**Background**

Builders of pool cleaners, floor cleaners, shallow-water craft and wet appliances need a powered joint that drops into the mounting they already use for hobby-size servos. They need a waterproof, standard-size digital position servo, sold alone, with its own control electronics. The maker builds small servos and expects to sell 50,000 of this one a year.

**Goals**

- Stall torque 1.6 N m at 7.4 V, usually on a 20 mm horn; lasting torque 0.53 N m (2.7 kg at that radius).
- 60° in 0.13 s at 7.4 V, unloaded; commanded travel 120°.
- Free play at the output no more than 1°.
- Survive a jammed horn without damage.
- IP67, working from -10 to 50 °C.
- No more than 70 g without the lead.
- Factory cost under 11 dollars.

**Constraints**

- Body passes a panel opening of 41.2 x 20.3 mm. Four fixing holes, 4.2 mm across, on 48.9 x 10.2 mm.
- Output axis on the centreline, 14.1 mm inside the nearer pair of holes.
- At most 60 mm long overall, 30 mm deep below the panel's face and 22 mm high above it.
- Output: the standard 25-tooth, 6 mm servo spline, with an M3 horn screw.
- Supply 4.8 to 8.4 V from the host. Command pulses of 0.5 to 2.5 ms on a third wire. Lead at least 250 mm long, with a keyed three-way 2.54 mm servo plug.
- Assembly is by hand, and no unit can be shimmed or matched individually. The budget allows one side action across all the new tools.

## Design

**What the horn asks of a 20 mm wide case**

At stall, 1.6 N m on a 20 mm horn is 80 N, pushing sideways on the shaft while the gears push too. The speed target is 60° in 0.13 s, or 77 rpm. A brushed motor 16 mm across and 19 mm long gives 9.9 mN m at stall and 17,800 rpm, so it needs a ratio of about 232. With 70% efficiency the torque is 9.9 mN m x 232 x 0.7 = 1.6 N m.

A brushless motor would last longer, but it needs a three-phase bridge and rotor sensing. The cost aim decides for brushes. It also decides for a potentiometer, since one turn covers 120° of travel.

**Four meshes folded onto three axes**

Three meshes would save a gear, but they don't fit. With the last mesh at 2.6:1, the other two need 9.4:1 each. At module 0.3 and ten teeth, that is a wheel 28 mm across in a 19.8 mm case.

Four meshes fit: 10:50, 11:49 and 12:48 at module 0.3, then 10:26 at module 0.6. The first three all have 9.0 mm centres, so the train folds back and forth. The first and third gears share a centre pin, and the second gear runs directly above the motor. For that, the second wheel is a bell over a small turret, which houses the motor's pinion and holds the second pin.

**Where brass is enough and where it isn't**

The last mesh carries 1.6 N m / 7.8 mm = 205 N. Over a 4.2 mm face that is 205 / (4.2 x 0.6) = 81 MPa, or about 260 MPa at the tooth root with a form factor near 0.31. Half-hard C360 yields near 310 MPa, so brass stands a steady stall, and it lets the output gear be turned, splined, slotted and hobbed economically. Its flanks bed in at stall, so it is a wearing part.

The third wheel carries about 93 N on module 0.3 teeth 2.4 mm wide. That comes to some 370 MPa, too much for brass, so it is hardened 42CrMo4. The second wheel sees about 25 N and stays brass. The first sees 6 N and is blanked from 0.8 mm steel. Their pinions are case-hardened 16MnCr5, with stub teeth pressed into toothed holes, so torque passes through teeth and not through friction.

The centre pin is 1.98 mm thick. I allow 120 N on its lower support, 6.3 mm from the last mesh. With the load taken as a point, that bends the pin to roughly 1,000 MPa, hence hardened bearing steel.

**Two bearings with the mesh between them**

The last mesh pushes with 205 / cos 25° = 226 N. It lies nearly midway between an MR106 under the boss and a 618/5 in the deck, which take about 119 and 107 N. The horn's 80 N acts above the upper bearing and adds 111 and 31 N in the worst directions, making 230 and 138 N. The static ratings are 220 and 280 N. The small excess above needs a full stall with the horn in one bad direction. A jammed horn can bring just that, plus a blow that is still to be worked out. Without the blow, the rating is 220 / 230 = 0.96 of the load, and about 0.5 is enough for a ball bearing that stands still or turns slowly.

The outer rings are pressed into the case, and the shaft slips through the inner rings, so no pressing force crosses the balls. The shaft is weakest at the 5.1 mm neck below the spline, where the M3 thread hollows it. Torsion there is 1,600 / 22.9 mm³ = 70 MPa.

**Three mouldings, because the deck is loaded from both sides**

Gears go in above the deck; motor, potentiometer and board go in below. A two-part case would save a seal, but the deck would become a loose plate and add a fit to the gear centres. So the middle case includes the deck, and a register with 0.02 mm of play on each side lines up the top cover.

An aluminium case would shed heat better. At the same walls, though, about 18 g of nylon becomes 36 g and takes the servo past 70 g, before any machining cost. All three parts are moulded in PA6-GF30 and open along the shaft, with 0.5° of draft on the tall upright walls. Only the bottom cover's cable outlet needs a side action.

**Keeping water out**

Each case joint has a 0.9 mm cord round a lip, in a 0.65 mm gland: 28% squeeze before stretch. The squeeze is sideways, so it doesn't depend on how hard the screws are driven. The lips' corners are cut so that the four long screws pass outside both seals. Two short screws pass inside the lower seal, so each squeezes its own O-ring under a washer head.

On the shaft, a 1 mm nitrile ring runs in 0.85 mm of room, 15% squeeze, with a stamped stainless washer as the gland's floor. The horn's thread is blind. A moulded nitrile grommet seals the outlet, and the three cores are bonded in it, which also takes the lead's pull.

**Stops, stall and heat**

A pin in the output wheel meets two lugs in the top cover at 90° each way. It would otherwise run into the third wheel. Each lug takes 1.6 N m / 5.7 mm = 281 N at stall, but isn't sized for a hit at full speed. The controller therefore keeps to 60° each way, and stops the motor if the potentiometer's signal is lost.

At 8.4 V the motor would stall at about 2.8 A and load the teeth some 14% beyond the stall case they are sized for. A shunt lets the controller hold 2.5 A at any supply voltage. It cuts the bridge after 3 s above 1.2 A, after 60 s above 0.95 A, and while a thermistor beside the motor reads over 70 °C. Once the horn stands at its commanded angle, the controller should ease the current as far as the potentiometer shows no slip, which isn't in the model yet. Friction would then no longer work against the motor, and the lasting 0.53 N m would take 0.58 A instead of 0.83 A.

**Wires and board**

The board lies beside the motor, clamped between the bottom cover's lip and ledges in the middle case. Three cores come in from the plug, two wires go to the motor, and three go to the potentiometer with enough slack to solder the board outside the case. The lead leaves low at the output end, so the servo can tilt into its panel lead first.

**Order of assembly and service**

The deck bush and lower bearing are pressed in first. The first gear slides in from the side, because its wheel reaches under the turret's roof, and the centre pin then holds it captive. Motor and potentiometer follow from below. The second gear, output gear and third gear drop in from above, followed by the seal and the top cover with its bearing, washer and bushes. The soldered board and the bottom cover close the case.

Between the mouldings the gears have 0.2 mm of extra end room, which absorbs moulding scatter without shims. The long screws reach from the base into the top cover. With those four out, the gearbox opens while the short screws keep the bottom shut.

**Check against the brief**

- **Stall torque, 1.6 N m:** not shown at 7.4 V: 9.9 mN m x 232 x 0.7 only just gives it, on an estimated efficiency. The motor needs more in hand. In the worst horn direction the upper bearing reaches 230 N against a rating of 220 N, which it can bear at a standstill.
- **Lasting torque, 0.53 N m:** missed if held without pause. Moving that load draws 0.83 A and puts 0.83² x 3 ohms = 2 W into a sealed nylon case. With the horn standing and the current eased, 0.53 N m / 232 = 2.3 mN m would still take 0.58 A and 1 W, which in 50 °C air I expect to end in the thermal cut-out. With pauses, to be tested. Some 60 cm² of case, even in aluminium, sheds 2 W to still air only when nearly 30 °C warmer, and 1 W when nearly 15 °C warmer. In 50 °C air the first is past the cut-out's 70 °C, and the second leaves some 5 °C for all that the nylon adds. Before release the motor must become one of the same size, with more torque and speed, and at most half the loss at the same torque, at a cost still to be worked out. Holding then takes 0.5 W, for which the case needs under 10 °C; what the nylon adds is to be tested.
- **Speed and travel:** 120° is met. At 7.4 V, unloaded, 17,800 rpm / 232 gives 0.13 s per 60° with nothing left for drag or start-up, so the motor must be faster. It is slower at 4.8 V.
- **Free play, 1°:** not shown. The teeth give 0.45° at nominal centres, and the gears' 0.03 mm of play on their pins about 0.4°. Bushes, bearings and moulding scatter can use up the rest, so bores or backlash must be tightened, then tested.
- **Jammed horn:** current limit and cut-outs provided; to be tested, once the rotor's blow on teeth, bearings and lugs is worked out.
- **IP67 and -10 to 50 °C:** to be tested.
- **Mass:** met: case 18 g, motor 18 g, gears and pins about 20 g, bearings, potentiometer and screws about 6 g. That leaves 8 g of the 70 g for board and seals.
- **Panel opening:** met, body 40.7 x 19.8 mm in 41.2 x 20.3 mm. The grommet stands 3 mm out, so the tilt is to be tried on samples; if it binds, the grommet must be shortened.
- **Fixing holes and output axis:** met: 4.2 mm on 48.9 x 10.2 mm, and 24.45 - 10.35 = 14.1 mm.
- **Overall size:** met: 54.2 mm long, 26.7 mm below the panel's face and 19.3 mm above, against 60, 30 and 22 mm.
- **Spline, horn screw, supply, command and plug:** drawn or specified as given; supply and command are to be tested. The lead is about 300 mm long.
- **Hand assembly and one side action:** met: no shims, and one slide, for the cable outlet.
- **Cost:** not costed; to be quoted against 11 dollars before release. Brushed motor, potentiometer, nylon case, brass output gear and stamped first wheel serve it.

**Not yet in the model that follows**

- **Motor:** still the one that loses 1 W with the horn standing, even at the eased current, and has no torque or speed in hand. It holds up release until 0.53 N m can be held without pause and the stall torque and speed are shown.
- **Controller:** doesn't yet ease the current.
- **Free play:** neither the gears' bores nor the backlash are tightened yet.

design.py (build123d, millimetres) builds the pieces and their assembly, and ends with product, the parts list, where each made piece names the folder of its shop programs. Its other words: bodies: what moves as one, the first standing still; joins: how the copies of a body hold; joints: a tree, each at 0 in the pose drawn; couples: gears, screws, belts and cables; cables: drawn only; order: each copy with the way it comes from, and how far; show: about six seconds of the product at work; yearly: how many are made in a year; spec: the ratings, loads, sizes and flows of such a product; drives: what moves each axis; tools: tool points with their payload. Part 1 of 2:

FILE: design.py
"""Waterproof standard digital servo: 1.6 N m, 120 degrees, 232:1 in four spur meshes, IP67."""

import math
from collections import namedtuple
from functools import cache

from build123d import *


# Case, outside. The three mouldings share one origin, in the middle of the underside.
WIDTH, LENGTH, CORNER_R = 19.8, 40.7, 1.35
DRAFT, RIB_DRAFT = 0.5, 0.8  # on upright walls and ribs
SEAT_Z = 0.8  # floor of the six screw recesses in the base
SHOULDER_Z = SEAT_Z + 37.6
EDGE, SHOULDER_EDGE = 1.1, 1.0  # chamfers: across, and high at the shoulder
BASE_W, BASE_R, BASE_EDGE_Z = 17.1, 0.3, 2.9
CORNER_RECESS_R, SIDE_RECESS_R = 1.65, 2.05
LOWER_SEAM_Z, UPPER_SEAM_Z = 3.9, 23.8
PLATFORM_Z, PLATFORM_END_Y = 40.1, -14.2
FRAME_Z, FRAME_START_Y = 40.5, -1.4
RECESS_W, RECESS_L, RECESS_Y, RECESS_DEPTH = 15.2, 9.9, -7.8, 0.5
LABEL_W, LABEL_L, LABEL_T, LABEL_R = RECESS_W - 0.2, RECESS_L - 0.2, 0.2, 0.3
BULGE_D, BULGE_Y = 11.6, -11
STEP_D, STEP_Z = 12.9, 41.4
BOSS_D, BOSS_Z, BOSS_EDGE = 11.1, 42.9, 0.3
SHAFT_HOLE_D = 6.2

# Ears: the standard servo mounting, four slotted holes
EAR_Z, EAR_T, EAR_W, EAR_SPAN, EAR_R, EAR_EDGE = 26.7, 2.5, 18.1, 54.2, 1.4, 0.15
MOUNT_X, MOUNT_Y, MOUNT_D, MOUNT_SLOT = 10.2, 48.9, 4.2, 2.7
EAR_RIB_W, EAR_RIB_ROOT, EAR_RIB_TIP = 1.3, 1.5, 0.4

Gear = namedtuple("Gear", "module teeth shift angle")
Mesh = namedtuple("Mesh", "pinion wheel centres ratio")
Lip = namedtuple("Lip", "width corner seam_z step play")


def mesh(module, pinion, wheel, shift=0.4, angle=20):
    """The pinion's profile is shifted out, and the wheel's in by as much."""
    return Mesh(Gear(module, pinion, shift, angle), Gear(module, wheel, -shift, angle), module * (pinion + wheel) / 2, wheel / pinion)


# Gear train
MOTOR_MESH, FIRST_MESH, SECOND_MESH = mesh(0.3, 10, 50), mesh(0.3, 11, 49), mesh(0.3, 12, 48)
OUTPUT_MESH = mesh(0.6, 10, 26, shift=0.12, angle=25)  # broad roots: 205 N at stall is 260 MPa in the brass teeth
BACKLASH = 0.02  # off each tooth
OUTPUT_Y = LENGTH / 2 - 10
CENTRE_Y = OUTPUT_Y - OUTPUT_MESH.centres
MOTOR_Y = CENTRE_Y - MOTOR_MESH.centres
STALL, HORN_R = 1.6, 20  # N m, and the radius of the usual horn
TRAVEL = 60  # degrees each way, as commanded; the stop pin meets its lugs at 90

# Compound gears: stub teeth of the pinion are pressed into a toothed hole of the wheel
PIN_BORE, PIN_D, PIN_EDGE = 2, 1.98, 0.2
PINION_BORE = 2.01  # as reamed: it closes a little when the wheel is pressed on
CENTRE_PIN_L, SECOND_PIN_L, PIN_TOP_Z = 13.5, 9.5, 39
STUB_PRESS, GEAR_EDGE, END_PLAY = 0.04, 0.1, 0.05
STUB_PLAY = 0.01  # across each stub tooth: its tip centres the wheel
FLOAT = 0.2  # end room between two mouldings, each 0.1 off at most
GEAR_GAP = 0.5  # between faces of gears that overlap: more than both can float
FIRST_Z, FIRST_FACE, FIRST_STUB_D, FIRST_PILOT_D = 27, 0.8, 3.7, 2.9
SECOND_FACE, SECOND_STUB_D, SECOND_PILOT_D = 1.6, 4, 3.2
BELL_D, BELL_H, BELL_BORE, BELL_DEPTH = 9, 6.1, 7, 3.7
THIRD_FACE, THIRD_STUB_D, THIRD_PILOT_D, TRAIN_TOP_Z = 2.4, 6.2, 4.8, 37.5
SECOND_Z = FIRST_Z + FIRST_FACE + GEAR_GAP
THIRD_PINION_Z = SECOND_Z + SECOND_FACE + GEAR_GAP
FIRST_PINION_L = THIRD_PINION_Z - END_PLAY - FIRST_Z
MOTOR_PINION_Z, MOTOR_PINION_L, MOTOR_PINION_BORE = 25.9, 2.4, 1.48
BUSH_D, BUSH_L, BUSH_PRESS, BUSH_BOSS_D = 4, 1.5, 0.05, 6.4  # knurled outside
DECK_BUSH_BORE, TURRET_BORE = 1.95, 1.96  # the pins are tight at their feet, and the cover slips over their tips
LOWER_BUSH_Z, UPPER_BUSH_Z = FIRST_Z - END_PLAY - BUSH_L, TRAIN_TOP_Z + FLOAT

# Output gear. The spline is the standard 25T, 6 mm servo spline with an M3 horn screw.
SPLINE_D, SPLINE_ROOT_D, SPLINE_TEETH, SPLINE_LAND = 5.95, 5.3, 25, 0.1
SPLINE_Z, TIP_Z, SPLINE_EDGE = 42.8, 46, 0.4
NECK_D, NECK_W, RAMP, RAMP_L = 5.1, 0.7, 0.2, 0.35  # run-out of the spline, and lead-in for seal and bearings
HORN_THREAD, HORN_PITCH, HORN_DEPTH, HORN_DRILLED, HORN_SINK_D = 3, 0.5, 5, 7, 3.4
FOOT_Z, STEM_D, WHEEL_FACE, COLLAR_D = 21.7, 5.7, 4.4, 6.5
WHEEL_Z = TRAIN_TOP_Z - THIRD_FACE - GEAR_GAP - WHEEL_FACE
SLOT_W, SLOT_DEPTH, SLOT_OFFSET = 1.5, 1.8, 0.3  # drives the potentiometer; off centre, so that it takes the blade one way only
STOP_PIN_D, STOP_PIN_L, STOP_RADIUS, STOP_HOLE_D = 2.02, 7.2, 5.7, 2
LUG_T, LUG_Z, LUG_CORE_D, LUG_CORE_X = 3.8, 35.1, 1.4, 7.1  # each lug takes 280 N at stall

# Ball bearings MR106 and 618/5, both open: (bore, outside, width). The mesh lies midway between them and puts 120 and 105 N on them at stall,
# against static ratings of 220 and 280 N. The outer rings are pressed into the mouldings, and the shaft slips through the inner ones
UPPER_BEARING, UPPER_BEARING_Z = (6, 10, 2.5), 37.8
LOWER_BEARING, LOWER_BEARING_Z = (5, 11, 3), 23.7
RING_T, SEAT_PRESS, JOURNAL_PLAY, LEAD_IN = 0.45, 0.04, 0.005, 0.3
JOURNAL_D, LOWER_JOURNAL_D = UPPER_BEARING[0] - JOURNAL_PLAY, LOWER_BEARING[0] - JOURNAL_PLAY  # h6
FOOT_D = LOWER_BEARING[0] - 2 * RAMP
RELIEF_D, RELIEF_DEPTH = 9, 0.3  # in the deck, clear of the lower bearing's inner ring

# Case joints. Each lip stands on a step that carries the O-ring, so that it lies beyond the gland's flared mouth.
# The upper step is the register that holds the two halves of the gearbox in line. corner: distance of the cut corners from the screws
UPPER_LIP = Lip(width=16.8, corner=2.15, seam_z=UPPER_SEAM_Z, step=1.5, play=0.02)
LOWER_LIP = Lip(width=16.5, corner=2.5, seam_z=LOWER_SEAM_Z, step=0.35, play=0.05)
LIP_H, LIP_T, LIP_R, LIP_EDGE, LIP_PLAY = 1.35, 0.9, 1.8, 0.2, 0.1
CASE_CORD, GLAND_T, GLAND_H, FLARE, FLARE_ANGLE = 0.9, 0.65, 1.15, 0.25, 20

# Shaft seal: it runs on a land of the spline's diameter, and a washer is the floor of its gland
SHAFT_CORD, SHAFT_GLAND_D, SHAFT_GLAND_H = 1, 7.65, 1.2
WASHER_D, WASHER_T, WASHER_ROOM = 9.4, 0.3, 0.4
POCKET_Z = UPPER_BEARING_Z + UPPER_BEARING[2]
SHAFT_GLAND_Z = POCKET_Z + WASHER_ROOM

# Thread-forming screws. The long ones pass outside both case seals and need no seal. The short ones pass inside:
# each one's washer head squeezes an O-ring, whose bore clears the thread, on the floor of its gland
SCREW_D, SCREW_PITCH, HEAD_D, HEAD_H, HEAD_R, FLANGE_D, FLANGE_T = 1.7, 0.64, 3, 0.9, 0.5, 4, 0.35
SCREW_RING_BORE, SCREW_CORD, SCREW_GLAND_D, SCREW_GLAND_H = 1.8, 0.7, 3.4, 0.55
CROSS_L, CROSS_W, CROSS_DEPTH, CROSS_TAPER = 1.7, 0.45, 0.8, 8
LONG_SCREW_L, SHORT_SCREW_L, POT_SCREW_L = 30, 8, 5
SCREW_X, SCREW_Y, SIDE_SCREW_X, SIDE_SCREW_Y, HEAD_Z = 7.1, 17.55, 6.45, 4, 1.5
CLEAR_D, ENTRY_D, PILOT_D, PILOT_DEPTH, COUNTERBORE_D, COLUMN_R = 1.9, 1.8, 1.4, 9.6, 3.1, 1.8
CORNER_SCREWS = [(sx * SCREW_X, sy * SCREW_Y) for sy in (-1, 1) for sx in (-1, 1)]
SIDE_SCREWS = [(sx * SIDE_SCREW_X, SIDE_SCREW_Y) for sx in (-1, 1)]

# Case, inside
WALL, FLOOR_T, RIB_T, INSIDE_R, GEAR_PLAY, WHEEL_PLAY = 1.3, 1.1, 0.9, 0.3, 0.3, 0.25
ROOM_W = LOWER_LIP.width + 2 * LIP_PLAY
ROOM_END_Y = (ROOM_W + LENGTH - WIDTH) / 2
CEILING_Z, ATTIC_W = 38.8, 16.1
DECK_Z, DECK_TOP_Z = 24.7, LOWER_BEARING_Z + LOWER_BEARING[2]
WAIST_Z = (LOWER_SEAM_Z + UPPER_SEAM_Z) / 2  # the screw holes are narrowest here
TURRET_D, TURRET_Z, CHAMBER_D, CHAMBER_Z, WINDOW_Y = 6.2, 31.8, 4.3, 28.6, 1
CUP_D, CUP_Z, BRACE_W, BRACE_L = LOWER_BEARING[1] + 2 * WALL, 22.3, 2.6, 16  # the lower bearing's cup under the deck
CRADLE_T, CRADLE_H, CRADLE_BACK, GLUE_GAP = 1.15, 12, 3, 0.05
LEDGE_PROUD, LEDGE_YS = 0.7, (0.4, 11.6)
PROP_W, PROP_RADIUS, SCREW_PAD_Z = 5, 5.5, 2.9

# Motor, potentiometer and board
MOTOR_D, MOTOR_L, MOTOR_BOSS_D, MOTOR_BOSS_H, MOTOR_SHAFT_D = 16, 19, 5, 1, 1.5
CAN_T, CAN_FACE_T, CAN_R, END_CAP_T, SLEEVE_PLAY = 0.6, 0.8, 0.4, 1.8, 0.04
MAGNET_T, MAGNET_L, MAGNET_Z, MAGNET_GAP = 1.7, 11, -2, 4
ARMATURE_D, ARMATURE_L, ARMATURE_Z, POLE_SLOT = 11, 9, -3, 1.2
WINDING_D, WINDING_END, COMMUTATOR_D, COMMUTATOR_L = 8.4, 1.4, 3.2, 3.6
TAB_X, TAB_W, TAB_T, TAB_L = 5.2, 1.5, 0.3, 1.8
POT_Z, POT_W, POT_H, POT_EAR_T, POT_EAR_W = 20.5, 9.6, 4.5, 0.8, 3.2
POT_EAR_YS = (-7, 6.5)  # unlike, so that it fits one way round
POT_SCREWS = [(0, OUTPUT_Y + y) for y in POT_EAR_YS]
POT_R, POT_PILOT_D, POT_PILOT_H, POT_SHAFT_D = 1, 5.2, 0.8, 3
BLADE_SQUEEZE, BLADE_SLIT, BLADE_SLIT_DEPTH = 0.08, 0.3, 2.4  # the split blade springs in the slot and leaves no play
POT_LUG_X, POT_LUG_PITCH, POT_LUG, POT_LUG_L = -3.8, 2.5, (0.8, 1), 1.5
BOARD_T, BOARD_FROM_Y, BOARD_PLAY = 0.8, -0.9, 0.2
BOARD_Z = LOWER_SEAM_Z + LOWER_LIP.step + LIP_H

# Lead. It leaves just above the floor, so that the servo tilts, lead first, into the standard 41.2 x 20.3 opening
CORE_D, CORE_PITCH, MOTOR_WIRE_D, POT_WIRE_D = 1.3, 2, 0.9, 0.7
OUTLET_W, OUTLET_H, OUTLET_PAD_W = 7, 2.2, 9.4
OUTLET_Z = FLOOR_T + OUTLET_H / 2
GROMMET_SQUEEZE, GROMMET_RIM, GROMMET_FLANGE, GROMMET_NOSE, NOSE_TAPER = 0.15, 0.6, 1, 2, 5
GROMMET_BORE = 1.2  # the cores are bonded in it: it seals on them and takes their pull
BARB_W, BARB_H = 2.6, 0.7
LEAD_PADS = [(k * CORE_PITCH, 14.3) for k in (-1, 0, 1)]  # ground, supply, signal
MOTOR_PADS = [(sx * 0.8, 3.45) for sx in (-1, 1)]
POT_PADS = [(6.4, 9.4 + k * 1.7) for k in (-1, 0, 1)]  # ground, wiper, 3.3 V
LOOP_R = 2.2  # bends of the potentiometer's wires
LEAD_HOLE_D, MOTOR_HOLE_D, POT_HOLE_D = 1, 0.8, 0.6
PLUG_W, PLUG_L, PLUG_T, PLUG_PITCH = 7.9, 14, 2.7, 2.54  # JR servo socket for 0.64 square pins
PLUG_BEVEL, PLUG_MOUTH, PLUG_ENTRY, LATCH_WINDOW = 0.6, 0.9, 1, (1.5, 0.8, 2.5)
COIL_AT, COIL_R, COIL_PITCH, COIL_QUARTERS = (18, 38), 15.5, 1.5, 12

BOTTOM = (Align.CENTER, Align.CENTER, Align.MIN)


def lean(height, draft=DRAFT):
    """What a drafted wall gives way over that height."""
    return height * math.tan(math.radians(draft))


def drafted(plan, height, angle=DRAFT, end_r=0, mode=Mode.ADD):
    """Extrudes a plan up or down into the part that is being built, narrowing as it goes; its far end may be rounded."""
    base = Plane(plan.vertices()[0].center(), z_dir=(0, 0, math.copysign(1, height)))
    blocks = extrude(plan, abs(height), dir=base.z_dir, mode=Mode.PRIVATE).solids()
    blocks = [b.draft([f for f in b.faces() if abs(f.normal_at().Z) < 0.5], base, angle) for b in blocks]
    if end_r:
        blocks = [b.fillet(end_r, b.edges().group_by(Axis(base.origin, base.z_dir))[-1]) for b in blocks]
    return add(blocks, mode=mode)


def case_plan(width, radius, z):
    """A rounded rectangle at height z that keeps an even distance from the case's sides and ends."""
    with BuildSketch(Plane.XY.offset(z)) as plan:
        RectangleRounded(width, width + LENGTH - WIDTH, radius)
    return plan.sketch


def discs(d, z, *places):
    with BuildSketch(Plane.XY.offset(z)) as plan:
        with Locations(*places or [(0, 0)]):
            Circle(d / 2)
    return plan.sketch


def bars(w, l, z, *places):
    with BuildSketch(Plane.XY.offset(z)) as plan:
        with Locations(*places or [(0, 0)]):
            Rectangle(w, l)
    return plan.sketch


def lip_plan(lip, grow, z):
    """A sealing lip's outline, grown all round; its corners are cut to pass inside the long screws."""
    width = lip.width + 2 * grow
    length = width + LENGTH - WIDTH
    with BuildSketch(Plane.XY.offset(z)) as plan:
        Rectangle(width, length)
        chamfer(plan.vertices(), (width + length) / 2 - SCREW_X - SCREW_Y + (lip.corner - grow) * math.sqrt(2))
        fillet(plan.vertices(), LIP_R + grow)
    return plan.sketch


def gland_top(lip):
    return lip.seam_z + lip.step + GLAND_H


def add_lip(lip, top_z):
    """The step and the chamfered lip of a case joint, on the part that is being built."""
    drafted(lip_plan(lip, GLAND_T + lean(lip.step + GLAND_H / 2) - lip.play, lip.seam_z), lip.step)
    wall = extrude(lip_plan(lip, 0, lip.seam_z), top_z - lip.seam_z, mode=Mode.PRIVATE).solid()
    add(wall.chamfer(LIP_EDGE, None, wall.edges().group_by(Axis.Z)[-1]))


def cut_gland(lip):
    """The gland of a case joint; its mouth is flared to clear the O-ring on its lip."""
    drafted(lip_plan(lip, GLAND_T + lean(lip.step + GLAND_H / 2), lip.seam_z), lip.step + GLAND_H, mode=Mode.SUBTRACT)
    drafted(lip_plan(lip, GLAND_T + FLARE, lip.seam_z), GLAND_H, FLARE_ANGLE, mode=Mode.SUBTRACT)


def lead_in(d, z, way, *places):
    """A 30 degree chamfer at the mouth of a bore that runs up (1) or down (-1) from z."""
    drafted(discs(d + LEAD_IN, z, *places), way * LEAD_IN, 30, mode=Mode.SUBTRACT)


def side_columns(r, reach, z):
    """Round about each short screw, and straight from there toward its wall."""
    with BuildSketch(Plane.XY.offset(z)) as plan:
        with Locations(*SIDE_SCREWS):
            Circle(r)
        with Locations(*[(x + math.copysign(reach / 2, x), y) for x, y in SIDE_SCREWS]):
            Rectangle(reach, 2 * r)
    return plan.sketch


def platform_plan(width, end_y, radius, z):
    """Round about the output, square at the motor end."""
    with BuildSketch(Plane.XY.offset(z)) as plan:
        with BuildLine():
            Polyline((-width / 2, OUTPUT_Y), (-width / 2, end_y), (width / 2, end_y), (width / 2, OUTPUT_Y))
            ThreePointArc((width / 2, OUTPUT_Y), (0, OUTPUT_Y + width / 2), (-width / 2, OUTPUT_Y))
        make_face()
        fillet(plan.vertices().group_by(Axis.Y)[0], radius)
    return plan.sketch


def section(points):
    """Half a section, (radius, z), to revolve about z."""
    with BuildSketch(Plane.XZ) as half:
        with BuildLine():
            Polyline(*points, close=True)
        make_face()
    return half.sketch


def tip_d(gear):
    return gear.module * (gear.teeth + 2 + 2 * gear.shift)


def polar(r, angle):
    return r * math.cos(angle), r * math.sin(angle)


def half_tooth(gear, r, backlash):
    """Half the angle that an involute tooth covers at radius r."""
    module, teeth, shift, angle = gear
    a = math.radians(angle)
    here = math.acos(min(1, module * teeth / 2 * math.cos(a) / r))
    thickness = module * (math.pi / 2 + 2 * shift * math.tan(a)) - backlash
    return thickness / (module * teeth) + math.tan(a) - a - math.tan(here) + here


def tooth_gaps(gear, z, backlash=BACKLASH):
    """The gaps between involute teeth; one tooth points along +x."""
    module, teeth, shift, angle = gear
    root = module * (teeth / 2 - 1.25 + shift)
    out = tip_d(gear) / 2 + 0.05 * module
    start = max(root, module * teeth / 2 * math.cos(math.radians(angle)))
    flank = lambda r, side: polar(r, side * (math.pi / teeth - half_tooth(gear, r, backlash)))
    with BuildSketch() as gap:
        with BuildLine():
            for side in (-1, 1):
                ThreePointArc(flank(start, side), flank((start + out) / 2, side), flank(out, side))
                if start > root:
                    Line(flank(root, side), flank(start, side))
            Line(flank(root, -1), flank(root, 1))
            Polyline(flank(out, -1), (out + module, 0), flank(out, 1))
        make_face()
    with BuildSketch(Plane.XY.offset(z)) as gaps:
        with PolarLocations(0, teeth, start_angle=180 / teeth):
            add(gap.sketch)
    return gaps.sketch


def stub_hole(gear, stub_d, pilot_d):
    """The broached hole that takes a pinion's stub teeth, tight on their round tips."""
    gaps = tooth_gaps(gear, 0, BACKLASH - STUB_PLAY)
    with BuildSketch() as hole:
        Circle((stub_d - STUB_PRESS) / 2)
        add(gaps, mode=Mode.SUBTRACT)
        Circle(pilot_d / 2 + 0.01)
    return hole.sketch


def flat_section(bore, outside, height):
    return [(bore / 2, 0), (outside / 2, 0), (outside / 2, height), (bore / 2, height)]


def ring_section(bore, outside, height, edge):
    r, R = bore / 2, outside / 2
    return [(r + edge, 0), (R - edge, 0), (R, edge), (R, height - edge), (R - edge, height), (r + edge, height), (r, height - edge), (r, edge)]


@cache
def make_top_cover():
    neck_z = SHOULDER_Z - SHOULDER_EDGE
    neck_w = WIDTH - 2 * lean(neck_z - EAR_Z)
    neck_r = CORNER_R - lean(neck_z - EAR_Z)
    output, pins = (0, OUTPUT_Y), [(0, CENTRE_Y), (0, MOTOR_Y)]
    with BuildPart() as ears:
        with BuildSketch(Plane.XY.offset(EAR_Z)):
            RectangleRounded(EAR_W, EAR_SPAN, EAR_R)
            with GridLocations(MOUNT_X, MOUNT_Y, 2, 2):
                Circle(MOUNT_D / 2, mode=Mode.SUBTRACT)
            with GridLocations(MOUNT_X, EAR_SPAN, 2, 2):
                Rectangle(MOUNT_SLOT, EAR_SPAN - MOUNT_Y, mode=Mode.SUBTRACT)
        extrude(amount=EAR_T)
        fillet(ears.edges().group_by(Axis.Z)[-1], EAR_EDGE)
        top, root = EAR_Z + EAR_T, LENGTH / 2 - WALL / 4
        with BuildSketch(Plane.YZ):
            Polygon((-EAR_SPAN / 2, EAR_Z), (EAR_SPAN / 2, EAR_Z), (EAR_SPAN / 2, top + EAR_RIB_TIP), (root, top + EAR_RIB_ROOT),
                    (-root, top + EAR_RIB_ROOT), (-EAR_SPAN / 2, top + EAR_RIB_TIP), align=None)
        extrude(amount=EAR_RIB_W / 2, both=True)
    with BuildPart() as platform:
        drafted(platform_plan(neck_w, PLATFORM_END_Y, CORNER_R, neck_z), FRAME_Z - neck_z)
        chamfer(platform.edges().group_by(Axis.Z)[-1], EDGE)
        extrude(bars(WIDTH, LENGTH, PLATFORM_Z, (0, FRAME_START_Y + LENGTH / 2)), EDGE, mode=Mode.SUBTRACT)
    with BuildPart() as bulge:
        drafted(discs(BULGE_D, neck_z, (0, BULGE_Y)), PLATFORM_Z - neck_z)
        chamfer(bulge.edges().group_by(Axis.Z)[-1], EDGE)
    with BuildPart() as cover:
        extrude(case_plan(WIDTH, CORNER_R, UPPER_SEAM_Z), EAR_Z - UPPER_SEAM_Z)
        drafted(case_plan(WIDTH, CORNER_R, EAR_Z), neck_z - EAR_Z)
        loft([case_plan(neck_w, neck_r, neck_z), case_plan(neck_w - 2 * EDGE, neck_r - EDGE, SHOULDER_Z)], ruled=True)
        add([ears.part, platform.part, bulge.part])
        extrude(bars(RECESS_W, RECESS_L, FRAME_Z, (0, RECESS_Y)), -RECESS_DEPTH, mode=Mode.SUBTRACT)
        extrude(discs(STEP_D, PLATFORM_Z, output), STEP_Z - PLATFORM_Z)
        extrude(discs(BOSS_D, STEP_Z, output), BOSS_Z - STEP_Z)
        chamfer(cover.edges().group_by(Axis.Z)[-1], BOSS_EDGE)
        # gear room, widened round the output wheel, and the attic under platform and bulge
        floor_z, room_z = SHOULDER_Z - WALL, gland_top(UPPER_LIP)
        drafted(lip_plan(UPPER_LIP, LIP_PLAY, room_z), floor_z - room_z, end_r=INSIDE_R, mode=Mode.SUBTRACT)
        drafted(discs(tip_d(OUTPUT_MESH.wheel) + 2 * WHEEL_PLAY, room_z, output), floor_z - room_z, end_r=INSIDE_R, mode=Mode.SUBTRACT)
        drafted(platform_plan(ATTIC_W, PLATFORM_END_Y + WALL, WALL, floor_z), CEILING_Z - floor_z, RIB_DRAFT, INSIDE_R, mode=Mode.SUBTRACT)
        drafted(discs(BULGE_D - 2 * WALL, floor_z, (0, BULGE_Y)), CEILING_Z - floor_z, RIB_DRAFT, INSIDE_R, mode=Mode.SUBTRACT)
        # gland of the case seal; the screws form their threads only above it
        cut_gland(UPPER_LIP)
        drafted(discs(ENTRY_D, UPPER_SEAM_Z, *CORNER_SCREWS), room_z - UPPER_SEAM_Z, mode=Mode.SUBTRACT)
        drafted(discs(PILOT_D, room_z, *CORNER_SCREWS), PILOT_DEPTH, mode=Mode.SUBTRACT)
        # bosses for bearing and bushes, tied by ribs, and the two cored stop lugs
        hang = UPPER_BEARING_Z - CEILING_Z
        extrude(discs(UPPER_BEARING[1] + 2 * WALL, CEILING_Z, output), hang)
        extrude(discs(BUSH_BOSS_D, CEILING_Z, *pins), hang)
        extrude(bars(RIB_T, OUTPUT_Y - MOTOR_Y, CEILING_Z, (0, (OUTPUT_Y + MOTOR_Y) / 2)), hang)
        extrude(bars(ATTIC_W + LIP_PLAY, RIB_T, CEILING_Z, *pins), hang)
        lug_from, lug_to = UPPER_BEARING[1] / 2 + LIP_PLAY, UPPER_LIP.width / 2 + 2 * LIP_PLAY
        lugs = [(sx * (lug_from + lug_to) / 2, OUTPUT_Y - (STOP_PIN_D + LUG_T) / 2) for sx in (-1, 1)]
        drafted(bars(lug_to - lug_from, LUG_T, CEILING_Z, *lugs), LUG_Z - CEILING_Z, RIB_DRAFT)
        drafted(discs(LUG_CORE_D, LUG_Z, *[(math.copysign(LUG_CORE_X, x), y) for x, y in lugs]), UPPER_BEARING_Z - LUG_Z, RIB_DRAFT, mode=Mode.SUBTRACT)
        extrude(discs(BUSH_D - BUSH_PRESS, UPPER_BUSH_Z, *pins), BUSH_L, mode=Mode.SUBTRACT)
        lead_in(BUSH_D - BUSH_PRESS, UPPER_BEARING_Z, 1, *pins)
        # seats of bearing, washer and shaft seal, one above the other
        for d, z, depth in ((UPPER_BEARING[1] - SEAT_PRESS, UPPER_BEARING_Z, UPPER_BEARING[2]), (SHAFT_GLAND_D, SHAFT_GLAND_Z, SHAFT_GLAND_H)):
            extrude(discs(d, z, output), depth, mode=Mode.SUBTRACT)
            lead_in(d, z, 1, output)
        extrude(discs(WASHER_D - SEAT_PRESS, POCKET_Z, output), WASHER_ROOM, mode=Mode.SUBTRACT)
        extrude(discs(SHAFT_HOLE_D, POCKET_Z, output), BOSS_Z - POCKET_Z, mode=Mode.SUBTRACT)
    return cover.part


def window_plan(z):
    """The turret's opening toward the first wheel; its core comes up through the deck."""
    with BuildSketch(Plane.XY.offset(z)) as plan:
        with Locations((0, MOTOR_Y)):
            Circle(TURRET_D / 2 + GEAR_PLAY)
        with Locations((0, MOTOR_Y + WINDOW_Y)):
            Rectangle(2 * TURRET_D, TURRET_D, align=(Align.CENTER, Align.MIN), mode=Mode.INTERSECT)
    return plan.sketch


def outlet_plan(grow, y):
    """The cable outlet's oval, facing +y."""
    with BuildSketch(Plane((0, y, OUTLET_Z), x_dir=(1, 0, 0), z_dir=(0, 1, 0))) as plan:
        SlotOverall(OUTLET_W + 2 * grow, OUTLET_H + 2 * grow)
    return plan.sketch


@cache
def make_middle_case():
    output, centre, motor = (0, OUTPUT_Y), (0, CENTRE_Y), (0, MOTOR_Y)
    room_h, ear_z = DECK_Z - BOARD_Z, POT_Z - POT_H + POT_EAR_T
    with BuildPart() as case:
        drafted(case_plan(WIDTH, CORNER_R, UPPER_SEAM_Z), LOWER_SEAM_Z - UPPER_SEAM_Z)
        # the gear deck's edge is the upper sealing lip
        add_lip(UPPER_LIP, DECK_TOP_Z)
        # room for motor and board, columns of the short screws and the board's ledges
        drafted(lip_plan(LOWER_LIP, LIP_PLAY, LOWER_SEAM_Z), DECK_Z - LOWER_SEAM_Z, end_r=INSIDE_R, mode=Mode.SUBTRACT)
        drafted(side_columns(COLUMN_R + lean(room_h), COLUMN_R + 2 * LEAD_IN, DECK_Z), -room_h)
        ledges = [(sx * ROOM_W / 2, y) for sx in (-1, 1) for y in LEDGE_YS]
        drafted(bars(2 * (LEDGE_PROUD + lean(room_h)), RIB_T + 2 * lean(room_h), DECK_Z, *ledges), BOARD_T - room_h)
        # motor cradle: a C and a rib
        with BuildPart():
            drafted(discs(MOTOR_D + 2 * (GLUE_GAP + CRADLE_T), DECK_Z, motor), -CRADLE_H)
            drafted(bars(ROOM_W + 2 * RIB_T, MOTOR_D, DECK_Z, (0, MOTOR_Y - CRADLE_BACK + MOTOR_D / 2)), -CRADLE_H, RIB_DRAFT, mode=Mode.INTERSECT)
        drafted(bars(CRADLE_T, 2 * CRADLE_T, DECK_Z, (0, LEAD_IN - ROOM_END_Y)), -CRADLE_H)
        drafted(discs(MOTOR_D + 2 * (GLUE_GAP + lean(CRADLE_H)), DECK_Z - CRADLE_H, motor), CRADLE_H, mode=Mode.SUBTRACT)
        # cup of the lower bearing, braced to the corners and columns; under it the potentiometer's seat and the bosses for its ears
        extrude(discs(CUP_D, DECK_Z, output), CUP_Z - DECK_Z)
        with BuildSketch(Plane.XY.offset(DECK_Z)):
            with Locations(output):
                for turn in (-45, 45):
                    Rectangle(BRACE_W, BRACE_L, rotation=turn)
        extrude(amount=CUP_Z - DECK_Z)
        extrude(discs(POT_PILOT_D + 2 * WALL, CUP_Z, output), POT_Z - CUP_Z)
        drafted(discs(POT_EAR_W, DECK_Z, *POT_SCREWS), ear_z - DECK_Z, RIB_DRAFT)
        drafted(bars(POT_EAR_W - LEAD_IN, POT_EAR_W / 2, DECK_Z, (0, ROOM_END_Y - 2 * LEAD_IN)), ear_z - DECK_Z, RIB_DRAFT)
        drafted(discs(PILOT_D, POT_Z - POT_H, *POT_SCREWS), POT_SCREW_L + SCREW_PITCH, mode=Mode.SUBTRACT)
        extrude(discs(RELIEF_D, LOWER_BEARING_Z, output), -RELIEF_DEPTH, mode=Mode.SUBTRACT)
        extrude(discs(POT_PILOT_D + LIP_PLAY, POT_Z, output), LOWER_BEARING_Z - POT_Z, mode=Mode.SUBTRACT)
        lead_in(POT_PILOT_D + LIP_PLAY, POT_Z, 1, output)
        # seats of the lower bearing and of the centre pin's bush
        for d, z, place in ((LOWER_BEARING[1] - SEAT_PRESS, LOWER_BEARING_Z, output), (BUSH_D - BUSH_PRESS, LOWER_BUSH_Z, centre)):
            extrude(discs(d, z, place), DECK_TOP_Z - z, mode=Mode.SUBTRACT)
            lead_in(d, DECK_TOP_Z, -1, place)
        # turret: it covers the motor's pinion, and the second pin is pressed into it
        drafted(discs(TURRET_D, DECK_TOP_Z, motor), TURRET_Z - DECK_TOP_Z)
        extrude(discs(TURRET_BORE, PIN_TOP_Z - SECOND_PIN_L, motor), SECOND_PIN_L, mode=Mode.SUBTRACT)
        lead_in(TURRET_BORE, TURRET_Z, -1, motor)
        drafted(discs(CHAMBER_D, DECK_Z, motor), CHAMBER_Z - DECK_Z, mode=Mode.SUBTRACT)
        drafted(window_plan(DECK_Z), CHAMBER_Z - DECK_Z, mode=Mode.SUBTRACT)
        extrude(discs(MOTOR_BOSS_D + GLUE_GAP, DECK_Z, motor), MOTOR_BOSS_H + LIP_PLAY, mode=Mode.SUBTRACT)
        # gland of the lower seal and screw holes
        cut_gland(LOWER_LIP)
        for z in (LOWER_SEAM_Z, UPPER_SEAM_Z):
            drafted(discs(CLEAR_D + 2 * lean(abs(WAIST_Z - z)), z, *CORNER_SCREWS), WAIST_Z - z, mode=Mode.SUBTRACT)
        drafted(discs(PILOT_D, BOARD_Z, *SIDE_SCREWS), WAIST_Z - BOARD_Z, mode=Mode.SUBTRACT)
        drafted(discs(CLEAR_D, DECK_TOP_Z, *SIDE_SCREWS), WAIST_Z - DECK_TOP_Z, mode=Mode.SUBTRACT)
    return case.part


# Faces of the bottom cover's end wall at the outlet
OUTLET_IN_Y = ROOM_END_Y - LIP_PLAY - LIP_T - lean(BOARD_Z - OUTLET_Z, RIB_DRAFT)
OUTLET_OUT_Y = LENGTH / 2 - lean(UPPER_SEAM_Z - LOWER_SEAM_Z)
OUTLET_WALL = OUTLET_OUT_Y - OUTLET_IN_Y


@cache
def make_bottom_cover():
    rim_w, rim_r = WIDTH - 2 * lean(UPPER_SEAM_Z - LOWER_SEAM_Z), CORNER_R - lean(UPPER_SEAM_Z - LOWER_SEAM_Z)
    with BuildPart() as cover:
        loft([case_plan(BASE_W, BASE_R, 0), case_plan(rim_w, rim_r, BASE_EDGE_Z)], ruled=True)
        extrude(case_plan(rim_w, rim_r, BASE_EDGE_Z), LOWER_SEAM_Z - BASE_EDGE_Z)
        with BuildSketch():
            with GridLocations(2 * (SCREW_X + WIDTH / 4 - CORNER_RECESS_R), 2 * (SCREW_Y + WIDTH / 4 - CORNER_RECESS_R), 2, 2):
                RectangleRounded(WIDTH / 2, WIDTH / 2, CORNER_RECESS_R)
            add(side_columns(SIDE_RECESS_R, WIDTH / 2, 0))
        extrude(amount=SEAT_Z, mode=Mode.SUBTRACT)
        # sealing lip, hollow and the bosses of the short screws
        add_lip(LOWER_LIP, BOARD_Z)
        drafted(lip_plan(LOWER_LIP, -LIP_T, BOARD_Z), FLOOR_T - BOARD_Z, RIB_DRAFT, mode=Mode.SUBTRACT)
        for r, z in ((SIDE_RECESS_R + RIB_T, SCREW_PAD_Z), (COLUMN_R, BOARD_Z)):
            drafted(side_columns(r, COLUMN_R, FLOOR_T) & lip_plan(LOWER_LIP, -LEAD_IN, FLOOR_T), z - FLOOR_T, RIB_DRAFT)
        # two ribs stand just under the motor and catch it if its glue lets go
        props = [(0, MOTOR_Y + sy * PROP_RADIUS) for sy in (-1, 1)]
        drafted(bars(PROP_W, RIB_T + LIP_PLAY, FLOOR_T, *props), DECK_Z - MOTOR_L - FLOAT - FLOOR_T, RIB_DRAFT)
        # counterbores, glands of the short screws' seals and holes
        extrude(discs(COUNTERBORE_D, SEAT_Z, *CORNER_SCREWS), HEAD_Z - SEAT_Z, mode=Mode.SUBTRACT)
        extrude(discs(2 * SIDE_RECESS_R, SEAT_Z, *SIDE_SCREWS), HEAD_Z - SEAT_Z, mode=Mode.SUBTRACT)
        extrude(discs(SCREW_GLAND_D, HEAD_Z, *SIDE_SCREWS), SCREW_GLAND_H, mode=Mode.SUBTRACT)
        drafted(discs(CLEAR_D, BOARD_Z, *CORNER_SCREWS, *SIDE_SCREWS), HEAD_Z - BOARD_Z, mode=Mode.SUBTRACT)
        # cable outlet, in a flat pad that fills the base's chamfer
        extrude(bars(OUTLET_PAD_W, WALL + LEAD_IN, 0, (0, OUTLET_OUT_Y - (WALL + LEAD_IN) / 2)), BASE_EDGE_Z)
        extrude(outlet_plan(0, OUTLET_IN_Y - OUTLET_W / 4), 2 * OUTLET_WALL, mode=Mode.SUBTRACT)
    return cover.part


def make_label():
    with BuildPart() as label:
        with BuildSketch():
            RectangleRounded(LABEL_W, LABEL_L, LABEL_R)
        extrude(amount=LABEL_T)
    return label.part


def output_section():
    """The output gear's blank from its foot to the spline's tip, as (radius, z) in the case."""
    wheel_r, e, wheel_top, neck_z = tip_d(OUTPUT_MESH.wheel) / 2, 2 * GEAR_EDGE, WHEEL_Z + WHEEL_FACE, SPLINE_Z - NECK_W
    lower = [(FOOT_D / 2 - e, FOOT_Z), (FOOT_D / 2, FOOT_Z + e), (FOOT_D / 2, LOWER_BEARING_Z - RAMP_L), (LOWER_JOURNAL_D / 2, LOWER_BEARING_Z),
             (LOWER_JOURNAL_D / 2, DECK_TOP_Z), (STEM_D / 2, DECK_TOP_Z), (STEM_D / 2, WHEEL_Z)]
    rim = [(wheel_r - e, WHEEL_Z), (wheel_r, WHEEL_Z + e), (wheel_r, wheel_top - e), (wheel_r - e, wheel_top)]
    upper = [(COLLAR_D / 2, wheel_top), (COLLAR_D / 2, UPPER_BEARING_Z - FLOAT), (JOURNAL_D / 2, UPPER_BEARING_Z - FLOAT), (JOURNAL_D / 2, POCKET_Z),
             (SPLINE_D / 2, POCKET_Z + RAMP), (SPLINE_D / 2, neck_z - RAMP_L), (SPLINE_D / 2 - RAMP, neck_z), (NECK_D / 2, neck_z)]
    spline = [(NECK_D / 2, SPLINE_Z), (SPLINE_D / 2, SPLINE_Z), (SPLINE_D / 2, TIP_Z - SPLINE_EDGE), (SPLINE_D / 2 - SPLINE_EDGE, TIP_Z)]
    return lower + rim + upper + spline


def spline_outline():
    """V-shaped teeth with a narrow land at tip and root."""
    pitch, land = 2 * math.pi / SPLINE_TEETH, SPLINE_LAND / SPLINE_D
    tip, root = SPLINE_D / 2 + 0.01, SPLINE_ROOT_D / 2
    corners = ((tip, -land), (tip, land), (root, pitch / 2 - land), (root, pitch / 2 + land))
    return [polar(r, k * pitch + a) for k in range(SPLINE_TEETH) for r, a in corners]


@cache
def make_output_gear():
    top = TIP_Z - FOOT_Z
    with BuildPart() as gear:
        revolve(section([(0, 0), *[(r, z - FOOT_Z) for r, z in output_section()], (0, top)]), Axis.Z)
        extrude(tooth_gaps(OUTPUT_MESH.wheel, WHEEL_Z - FOOT_Z), WHEEL_FACE, mode=Mode.SUBTRACT)
        with BuildSketch(Plane.XY.offset(SPLINE_Z - FOOT_Z)):
            Circle(SPLINE_D)
            Polygon(*spline_outline(), align=None, mode=Mode.SUBTRACT)
        extrude(amount=TIP_Z - SPLINE_Z, mode=Mode.SUBTRACT)
        # blind thread for the horn screw
        extrude(discs(HORN_THREAD, top), -HORN_DEPTH, mode=Mode.SUBTRACT)
        extrude(discs(HORN_THREAD - HORN_PITCH, top), -HORN_DRILLED, mode=Mode.SUBTRACT)
        drafted(discs(HORN_SINK_D, top), -LEAD_IN, 45, mode=Mode.SUBTRACT)
        # drive slot across the foot, with a chamfered mouth, and the stop pin's hole
        half = [(SLOT_W / 2 + PIN_EDGE, 0), (SLOT_W / 2, PIN_EDGE), (SLOT_W / 2, SLOT_DEPTH)]
        with BuildSketch(Plane.YZ):
            Polygon(*[(SLOT_OFFSET + y, z) for y, z in half], *[(SLOT_OFFSET - y, z) for y, z in reversed(half)], align=None)
        extrude(amount=FOOT_D, both=True, mode=Mode.SUBTRACT)
        extrude(discs(STOP_HOLE_D, WHEEL_Z - FOOT_Z, (STOP_RADIUS, 0)), WHEEL_FACE, mode=Mode.SUBTRACT)
    return gear.part


def bell_section():
    r, e = tip_d(FIRST_MESH.wheel) / 2, GEAR_EDGE
    return [(BELL_BORE / 2, 0), (r - e, 0), (r, e), (r, SECOND_FACE - e), (r - e, SECOND_FACE), (BELL_D / 2, SECOND_FACE),
            (BELL_D / 2, BELL_H - LEAD_IN), (BELL_D / 2 - LEAD_IN, BELL_H), (SECOND_PILOT_D / 2 + e, BELL_H),
            (SECOND_PILOT_D / 2, BELL_H - e), (SECOND_PILOT_D / 2, BELL_DEPTH), (BELL_BORE / 2, BELL_DEPTH)]


def wheel(blank, gear, face, hole):
    """A round blank, hobbed, with a toothed hole for its pinion."""
    with BuildPart() as part:
        revolve(section(blank), Axis.Z)
        extrude(tooth_gaps(gear, 0), face, mode=Mode.SUBTRACT)
        extrude(hole, max(z for _, z in blank), mode=Mode.SUBTRACT)
    return part.part


def make_first_wheel():
    return wheel(flat_section(FIRST_PILOT_D, tip_d(MOTOR_MESH.wheel), FIRST_FACE), MOTOR_MESH.wheel, FIRST_FACE, stub_hole(FIRST_MESH.pinion, FIRST_STUB_D, FIRST_PILOT_D))


def make_second_wheel():
    return wheel(bell_section(), FIRST_MESH.wheel, SECOND_FACE, stub_hole(SECOND_MESH.pinion, SECOND_STUB_D, SECOND_PILOT_D))


def make_third_wheel():
    return wheel(ring_section(THIRD_PILOT_D, tip_d(SECOND_MESH.wheel), THIRD_FACE, GEAR_EDGE), SECOND_MESH.wheel, THIRD_FACE, stub_hole(OUTPUT_MESH.pinion, THIRD_STUB_D, THIRD_PILOT_D))


# Pinions stand on their stub: (gear, length, stub diameter, stub length)
FIRST_PINION = (FIRST_MESH.pinion, FIRST_PINION_L, FIRST_STUB_D, FIRST_FACE)
SECOND_PINION = (SECOND_MESH.pinion, TRAIN_TOP_Z - TURRET_Z - END_PLAY, SECOND_STUB_D, SECOND_Z + BELL_H - TURRET_Z - END_PLAY)
THIRD_PINION = (OUTPUT_MESH.pinion, TRAIN_TOP_Z - THIRD_PINION_Z, THIRD_STUB_D, THIRD_FACE)


def pinion_section(gear, length, stub_d, stub_l):
    r, s, e = tip_d(gear) / 2, stub_d / 2, GEAR_EDGE
    return [(PINION_BORE / 2, 0), (s - e, 0), (s, 2 * e), (s, stub_l), (r, stub_l), (r, length - e), (r - e, length), (PINION_BORE / 2, length)]


def pinion(blank, gear):
    with BuildPart() as part:
        revolve(section(blank), Axis.Z)
        extrude(tooth_gaps(gear, 0), max(z for _, z in blank), mode=Mode.SUBTRACT)
    return part.part


def make_first_pinion():
    return pinion(pinion_section(*FIRST_PINION), FIRST_MESH.pinion)


def make_second_pinion():
    return pinion(pinion_section(*SECOND_PINION), SECOND_MESH.pinion)


def make_third_pinion():
    return pinion(pinion_section(*THIRD_PINION), OUTPUT_MESH.pinion)


def make_motor_pinion():
    return pinion(ring_section(MOTOR_PINION_BORE, tip_d(MOTOR_MESH.pinion), MOTOR_PINION_L, GEAR_EDGE), MOTOR_MESH.pinion)


def pin(d, length):
    with BuildPart() as part:
        Cylinder(d / 2, length, align=BOTTOM)
        chamfer(part.edges().filter_by(GeomType.CIRCLE), PIN_EDGE)
    return part.part


def make_centre_pin():
    return pin(PIN_D, CENTRE_PIN_L)


def make_second_pin():
    return pin(PIN_D, SECOND_PIN_L)


def make_stop_pin():
    return pin(STOP_PIN_D, STOP_PIN_L)


def bush(bore):
    """The pin enters at z = 0, through the larger chamfer."""
    r, R, e = bore / 2, BUSH_D / 2, GEAR_EDGE
    with BuildPart() as part:
        revolve(section([(r + PIN_EDGE, 0), (R - e, 0), (R, e), (R, BUSH_L - e), (R - e, BUSH_L), (r, BUSH_L), (r, PIN_EDGE)]), Axis.Z)
    return part.part


def make_bush():
    return bush(PIN_BORE)


def make_deck_bush():
    return bush(DECK_BUSH_BORE)


def make_seal_washer():
    with BuildPart() as washer:
        revolve(section(flat_section(SHAFT_HOLE_D, WASHER_D, WASHER_T)), Axis.Z)
    return washer.part


def inner_ring(bore, outside, width):
    with BuildPart() as ring:
        revolve(section(ring_section(bore, bore + 2 * RING_T, width, GEAR_EDGE)), Axis.Z)
    return ring.part


def outer_ring(bore, outside, width):
    with BuildPart() as ring:
        revolve(section(ring_section(outside - 2 * RING_T, outside, width, GEAR_EDGE)), Axis.Z)
        with BuildSketch(Plane.XY.offset(LEAD_IN)):
            Circle(outside / 2 - RING_T)
            Circle(bore / 2 + RING_T + SLEEVE_PLAY / 2, mode=Mode.SUBTRACT)
        extrude(amount=width - 2 * LEAD_IN)
    return ring.part


def make_upper_bearing_inner():
    return inner_ring(*UPPER_BEARING)


def make_upper_bearing_outer():
    return outer_ring(*UPPER_BEARING)


def make_lower_bearing_inner():
    return inner_ring(*LOWER_BEARING)


def make_lower_bearing_outer():
    return outer_ring(*LOWER_BEARING)


def make_motor():
    """Can, magnets and end cap; the mounting face is at z = 0."""
    with BuildPart() as motor:
        extrude(discs(MOTOR_D, 0), -MOTOR_L)
        fillet(motor.edges().filter_by(GeomType.CIRCLE), CAN_R)
        extrude(discs(MOTOR_BOSS_D, 0), MOTOR_BOSS_H)
        extrude(discs(MOTOR_BOSS_D, -MOTOR_L), -MOTOR_BOSS_H)
        extrude(bars(TAB_W, TAB_T, -MOTOR_L, (-TAB_X, 0), (TAB_X, 0)), -TAB_L)
        extrude(discs(MOTOR_D - 2 * CAN_T, -CAN_FACE_T), CAN_FACE_T + END_CAP_T - MOTOR_L, mode=Mode.SUBTRACT)
        with BuildSketch(Plane.XY.offset(MAGNET_Z)):
            Circle((MOTOR_D - CAN_T) / 2)
            Circle(MOTOR_D / 2 - CAN_T - MAGNET_T, mode=Mode.SUBTRACT)
            Rectangle(MAGNET_GAP, MOTOR_D, mode=Mode.SUBTRACT)
        extrude(amount=-MAGNET_L)
        extrude(discs(MOTOR_SHAFT_D + SLEEVE_PLAY, MOTOR_BOSS_H), -MOTOR_L - MOTOR_BOSS_H, mode=Mode.SUBTRACT)
    return motor.part

def make_motor_rotor():
    with BuildPart() as rotor:
        extrude(discs(MOTOR_SHAFT_D, END_PLAY - MOTOR_L), MOTOR_L - END_PLAY + MOTOR_PINION_Z + MOTOR_PINION_L - DECK_Z)
        chamfer(rotor.edges().group_by(Axis.Z)[-1], PIN_EDGE)
        with BuildSketch(Plane.XY.offset(ARMATURE_Z)):
            Circle(ARMATURE_D / 2)
            with PolarLocations(ARMATURE_D / 2, 3):
                Rectangle(2 * POLE_SLOT, POLE_SLOT, mode=Mode.SUBTRACT)
        extrude(amount=-ARMATURE_L)
        extrude(discs(WINDING_D, ARMATURE_Z + WINDING_END), -ARMATURE_L - 2 * WINDING_END)
        extrude(discs(COMMUTATOR_D, ARMATURE_Z - ARMATURE_L - WINDING_END), -COMMUTATOR_L)
    return rotor.part


def make_potentiometer():
    """The mounting face is at z = 0."""
    with BuildPart() as pot:
        with BuildSketch():
            RectangleRounded(POT_W, POT_W, POT_R)
        extrude(amount=-POT_H)
        with BuildSketch(Plane.XY.offset(-POT_H)):
            with Locations((0, sum(POT_EAR_YS) / 2)):
                SlotCenterToCenter(POT_EAR_YS[1] - POT_EAR_YS[0], POT_EAR_W, rotation=90)
            with Locations(*[(0, y) for y in POT_EAR_YS]):
                Circle(CLEAR_D / 2, mode=Mode.SUBTRACT)
        extrude(amount=POT_EAR_T)
        extrude(discs(POT_PILOT_D, 0), POT_PILOT_H)
        extrude(bars(*POT_LUG, -POT_H, *[(POT_LUG_X, k * POT_LUG_PITCH) for k in (-1, 0, 1)]), -POT_LUG_L)
        extrude(discs(POT_SHAFT_D + SLEEVE_PLAY, POT_PILOT_H), -POT_H, mode=Mode.SUBTRACT)
    return pot.part


def make_potentiometer_shaft():
    foot, blade_z, blade_t = POT_PILOT_H - POT_H + END_PLAY, FOOT_Z - FLOAT - POT_Z, SLOT_W + BLADE_SQUEEZE
    with BuildPart() as shaft:
        extrude(discs(POT_SHAFT_D, foot), blade_z + SLOT_DEPTH - foot)
        flats = [(0, SLOT_OFFSET + sy * (blade_t + POT_SHAFT_D) / 2) for sy in (-1, 1)]
        extrude(bars(2 * POT_SHAFT_D, POT_SHAFT_D, blade_z, *flats), SLOT_DEPTH, mode=Mode.SUBTRACT)
        chamfer(shaft.edges().group_by(Axis.Z)[-1], PIN_EDGE)
        extrude(bars(2 * POT_SHAFT_D, BLADE_SLIT, blade_z + SLOT_DEPTH, (0, SLOT_OFFSET)), -BLADE_SLIT_DEPTH, mode=Mode.SUBTRACT)
    return shaft.part


def board_plan():
    with BuildSketch() as plan:
        add(lip_plan(LOWER_LIP, LIP_PLAY - BOARD_PLAY, 0))
        add(bars(WIDTH, LENGTH, 0, (0, BOARD_FROM_Y + LENGTH / 2)), mode=Mode.INTERSECT)
        add(side_columns(COLUMN_R + BOARD_PLAY, WIDTH / 2, 0), mode=Mode.SUBTRACT)
    return plan.sketch


def make_board():
    with BuildPart() as board:
        extrude(board_plan(), BOARD_T)
        for d, pads in ((LEAD_HOLE_D, LEAD_PADS), (MOTOR_HOLE_D, MOTOR_PADS), (POT_HOLE_D, POT_PADS)):
            extrude(discs(d, 0, *pads), BOARD_T, mode=Mode.SUBTRACT)
    return board.part


def make_grommet():
    """Along z, from the wall's inner face outward; its waist is squeezed in the outlet, and a barb catches behind the wall."""
    with BuildPart() as grommet:
        for z, grow, height, taper in ((0, GROMMET_SQUEEZE, OUTLET_WALL, 0), (OUTLET_WALL, GROMMET_RIM, GROMMET_FLANGE, 0),
                                       (OUTLET_WALL + GROMMET_FLANGE, GROMMET_SQUEEZE, GROMMET_NOSE, NOSE_TAPER)):
            with BuildSketch(Plane.XY.offset(z)):
                SlotOverall(OUTLET_W + 2 * grow, OUTLET_H + 2 * grow)
            extrude(amount=height, taper=taper)
        with BuildSketch(Plane.YZ):
            Polygon((OUTLET_H / 2, 0), (-OUTLET_H / 2 - GROMMET_RIM, 0), (-OUTLET_H / 2, -BARB_H), (OUTLET_H / 2, -BARB_H), align=None)
        extrude(amount=BARB_W / 2, both=True)
        with BuildSketch(Plane.XY.offset(-BARB_H)):
            with GridLocations(CORE_PITCH, 0, 3, 1):
                Circle(GROMMET_BORE / 2)
        extrude(amount=BARB_H + OUTLET_WALL + GROMMET_FLANGE + GROMMET_NOSE, mode=Mode.SUBTRACT)
    return grommet.part


def make_plug():
    """Along z from the wire end; two bevels key it."""
    with BuildPart() as plug:
        with BuildSketch() as face:
            Rectangle(PLUG_W, PLUG_T)
            chamfer(face.vertices().group_by(Axis.Y)[-1], PLUG_BEVEL)
        extrude(amount=PLUG_L)
        ways = [(k * PLUG_PITCH, 0) for k in (-1, 0, 1)]
        extrude(discs(CORE_D + 2 * LIP_PLAY, 0, *ways), PLUG_ENTRY, mode=Mode.SUBTRACT)
        extrude(bars(PLUG_MOUTH, PLUG_MOUTH, PLUG_L, *ways), -PLUG_L / 2, mode=Mode.SUBTRACT)
        extrude(bars(*LATCH_WINDOW[:2], PLUG_L / 2, *[(x, -PLUG_T / 2) for x, _ in ways]), LATCH_WINDOW[2], mode=Mode.SUBTRACT)
    return plug.part


def case_seal(lip):
    """An O-ring, stretched 3 % round its lip and drawn unsqueezed"""
    with BuildPart() as seal:
        path = lip_plan(lip, GLAND_T / 2, 0).wire()
        with BuildSketch(Plane(path @ 0, z_dir=path % 0)):
            Circle(CASE_CORD / 2)
        sweep(path=path)
    return seal.part


def make_upper_seal():
    return case_seal(UPPER_LIP)


def make_lower_seal():
    return case_seal(LOWER_LIP)


def o_ring(bore, outside, cord):
    """Midway between the two diameters and drawn unsqueezed"""
    with BuildPart() as ring:
        Torus((bore + outside) / 4, cord / 2)
    return ring.part


def make_shaft_seal():
    return o_ring(SPLINE_D, SHAFT_GLAND_D, SHAFT_CORD)


def make_screw_seal():
    return o_ring(SCREW_RING_BORE, SCREW_RING_BORE + 2 * SCREW_CORD, SCREW_CORD)


def screw(length, washer_head=False):
    """Pan head with a cross recess; the shank points to -z."""
    with BuildPart() as part:
        extrude(discs(HEAD_D, 0), HEAD_H)
        fillet(part.edges().group_by(Axis.Z)[-1], HEAD_R)
        if washer_head:
            extrude(discs(FLANGE_D, 0), FLANGE_T)
        extrude(discs(SCREW_D, 0), -length)
        chamfer(part.edges().group_by(Axis.Z)[0], LEAD_IN)
        for w, l in ((CROSS_L, CROSS_W), (CROSS_W, CROSS_L)):
            drafted(bars(w, l, HEAD_H), -CROSS_DEPTH, CROSS_TAPER, mode=Mode.SUBTRACT)
    return part.part


def make_long_screw():
    return screw(LONG_SCREW_L)


def make_short_screw():
    return screw(SHORT_SCREW_L, washer_head=True)


def make_potentiometer_screw():
    return screw(POT_SCREW_L)


def meshed(turn, stage, toward):
    """How far the pinion that lies `toward` a wheel is turned, so that their teeth mesh."""
    return (toward + 180 + 180 / stage.pinion.teeth - (turn - toward) * stage.ratio) % 360


OUTPUT_TURN = 90  # the stop pin points away from the train
THIRD_TURN = meshed(OUTPUT_TURN, OUTPUT_MESH, -90)
SECOND_TURN = meshed(THIRD_TURN, SECOND_MESH, -90)
FIRST_TURN = meshed(SECOND_TURN, FIRST_MESH, 90)
MOTOR_TURN = meshed(FIRST_TURN, MOTOR_MESH, -90)
PLUG_AT = (COIL_AT[0] + 1, COIL_AT[1] + PLUG_L / 2 - 1, PLUG_W / 2)


def on_axis(y, z, turn=0):
    return Location((0, y, z), (0, 0, turn))


def lead_core(k):
    """Core k (-1, 0, 1): from its pad through the grommet, round the coiled lead and into the plug."""
    x, y = LEAD_PADS[k + 1]
    z, (cx, cy) = CORE_D * (1.5 - k), COIL_AT
    nose_y = OUTLET_OUT_Y + GROMMET_FLANGE + GROMMET_NOSE
    way = [((x, y, BOARD_Z), (0, 0.17, -1)), ((x, y + 3 * CORE_D, OUTLET_Z), (0, 1, 0)), ((x, nose_y, OUTLET_Z), (0, 1, 0)),
           ((cx - COIL_R + k * CORE_D * 0.7, cy, OUTLET_Z - k * CORE_D * 0.7), (0, 1, 0))]
    for quarter in range(1, COIL_QUARTERS + 1):
        r, a = COIL_R - COIL_PITCH * quarter / 4, math.pi - quarter * math.pi / 2
        way.append(((cx + r * math.cos(a), cy + r * math.sin(a), z), (math.sin(a), -math.cos(a), 0)))
    way.append(((PLUG_AT[0], PLUG_AT[1] - 1, PLUG_AT[2] - k * PLUG_PITCH), (0, -1, 0)))
    return way


def motor_wire(side):
    """From its tab past the cover's rib, and up into the board."""
    (x, y), r = MOTOR_PADS[side > 0], 3 * MOTOR_WIRE_D
    ahead = (0, 1, 0)
    return [((side * TAB_X, MOTOR_Y, DECK_Z - MOTOR_L - TAB_L + 0.6), ahead), ((side * (PROP_W / 2 + 1.5), MOTOR_Y + PROP_RADIUS - 0.5, BOARD_Z - 2), (-side * 0.4, 1, -0.2)),
            ((x, y - r, BOARD_Z - r), ahead), ((x, y, BOARD_Z), (0, 0, 1))]


def pot_wire(k):
    """Across the case, over the capacitor: that is the slack with which the board is drawn out and soldered."""
    (x, y), lug_y, z, r = POT_PADS[k + 1], OUTPUT_Y + k * POT_LUG_PITCH, POT_Z - POT_H - POT_LUG_L + 0.5, LOOP_R
    across, down = (1, 0, 0), (0, 0, -1)
    return [((POT_LUG_X, lug_y, z), across), ((x - r, y, z), across), ((x, y, z - r), down), ((x, y, BOARD_Z + BOARD_T), down)]


def cable(d, colour, way):
    return {"d": d, "finish": colour + " plastic", "through": [["case", list(at), list(heading)] for at, heading in way]}


if __name__ == "__main__":
    cover_bush, screw_seal = make_bush(), make_screw_seal()
    long_screw, short_screw, pot_screw = make_long_screw(), make_short_screw(), make_potentiometer_screw()
    assembly = Compound(children=[
        Location() * make_middle_case(),  # Middle case-1
        Location() * make_top_cover(),  # Top cover-1
        Location() * make_bottom_cover(),  # Bottom cover-1
        on_axis(RECESS_Y, FRAME_Z - RECESS_DEPTH) * make_label(),  # Label-1
        on_axis(OUTPUT_Y, FOOT_Z, OUTPUT_TURN) * make_output_gear(),  # Output gear-1
        on_axis(OUTPUT_Y + STOP_RADIUS, WHEEL_Z) * make_stop_pin(),  # Stop pin-1
        on_axis(OUTPUT_Y, UPPER_BEARING_Z) * make_upper_bearing_inner(),  # Upper bearing inner-1
        on_axis(OUTPUT_Y, UPPER_BEARING_Z) * make_upper_bearing_outer(),  # Upper bearing outer-1
        on_axis(OUTPUT_Y, LOWER_BEARING_Z) * make_lower_bearing_inner(),  # Lower bearing inner-1
        on_axis(OUTPUT_Y, LOWER_BEARING_Z) * make_lower_bearing_outer(),  # Lower bearing outer-1
        on_axis(CENTRE_Y, TRAIN_TOP_Z - THIRD_FACE, THIRD_TURN) * make_third_wheel(),  # Third wheel-1
        on_axis(CENTRE_Y, TRAIN_TOP_Z, THIRD_TURN) * Rotation(180, 0, 0) * make_third_pinion(),  # Third pinion-1
        on_axis(MOTOR_Y, SECOND_Z, SECOND_TURN) * make_second_wheel(),  # Second wheel-1
        on_axis(MOTOR_Y, TURRET_Z + END_PLAY, SECOND_TURN) * make_second_pinion(),  # Second pinion-1
        on_axis(CENTRE_Y, FIRST_Z, FIRST_TURN) * make_first_wheel(),  # First wheel-1
        on_axis(CENTRE_Y, FIRST_Z, FIRST_TURN) * make_first_pinion(),  # First pinion-1
        on_axis(MOTOR_Y, MOTOR_PINION_Z, MOTOR_TURN) * make_motor_pinion(),  # Motor pinion-1
        on_axis(CENTRE_Y, PIN_TOP_Z - CENTRE_PIN_L) * make_centre_pin(),  # Centre pin-1
        on_axis(MOTOR_Y, PIN_TOP_Z - SECOND_PIN_L) * make_second_pin(),  # Second pin-1
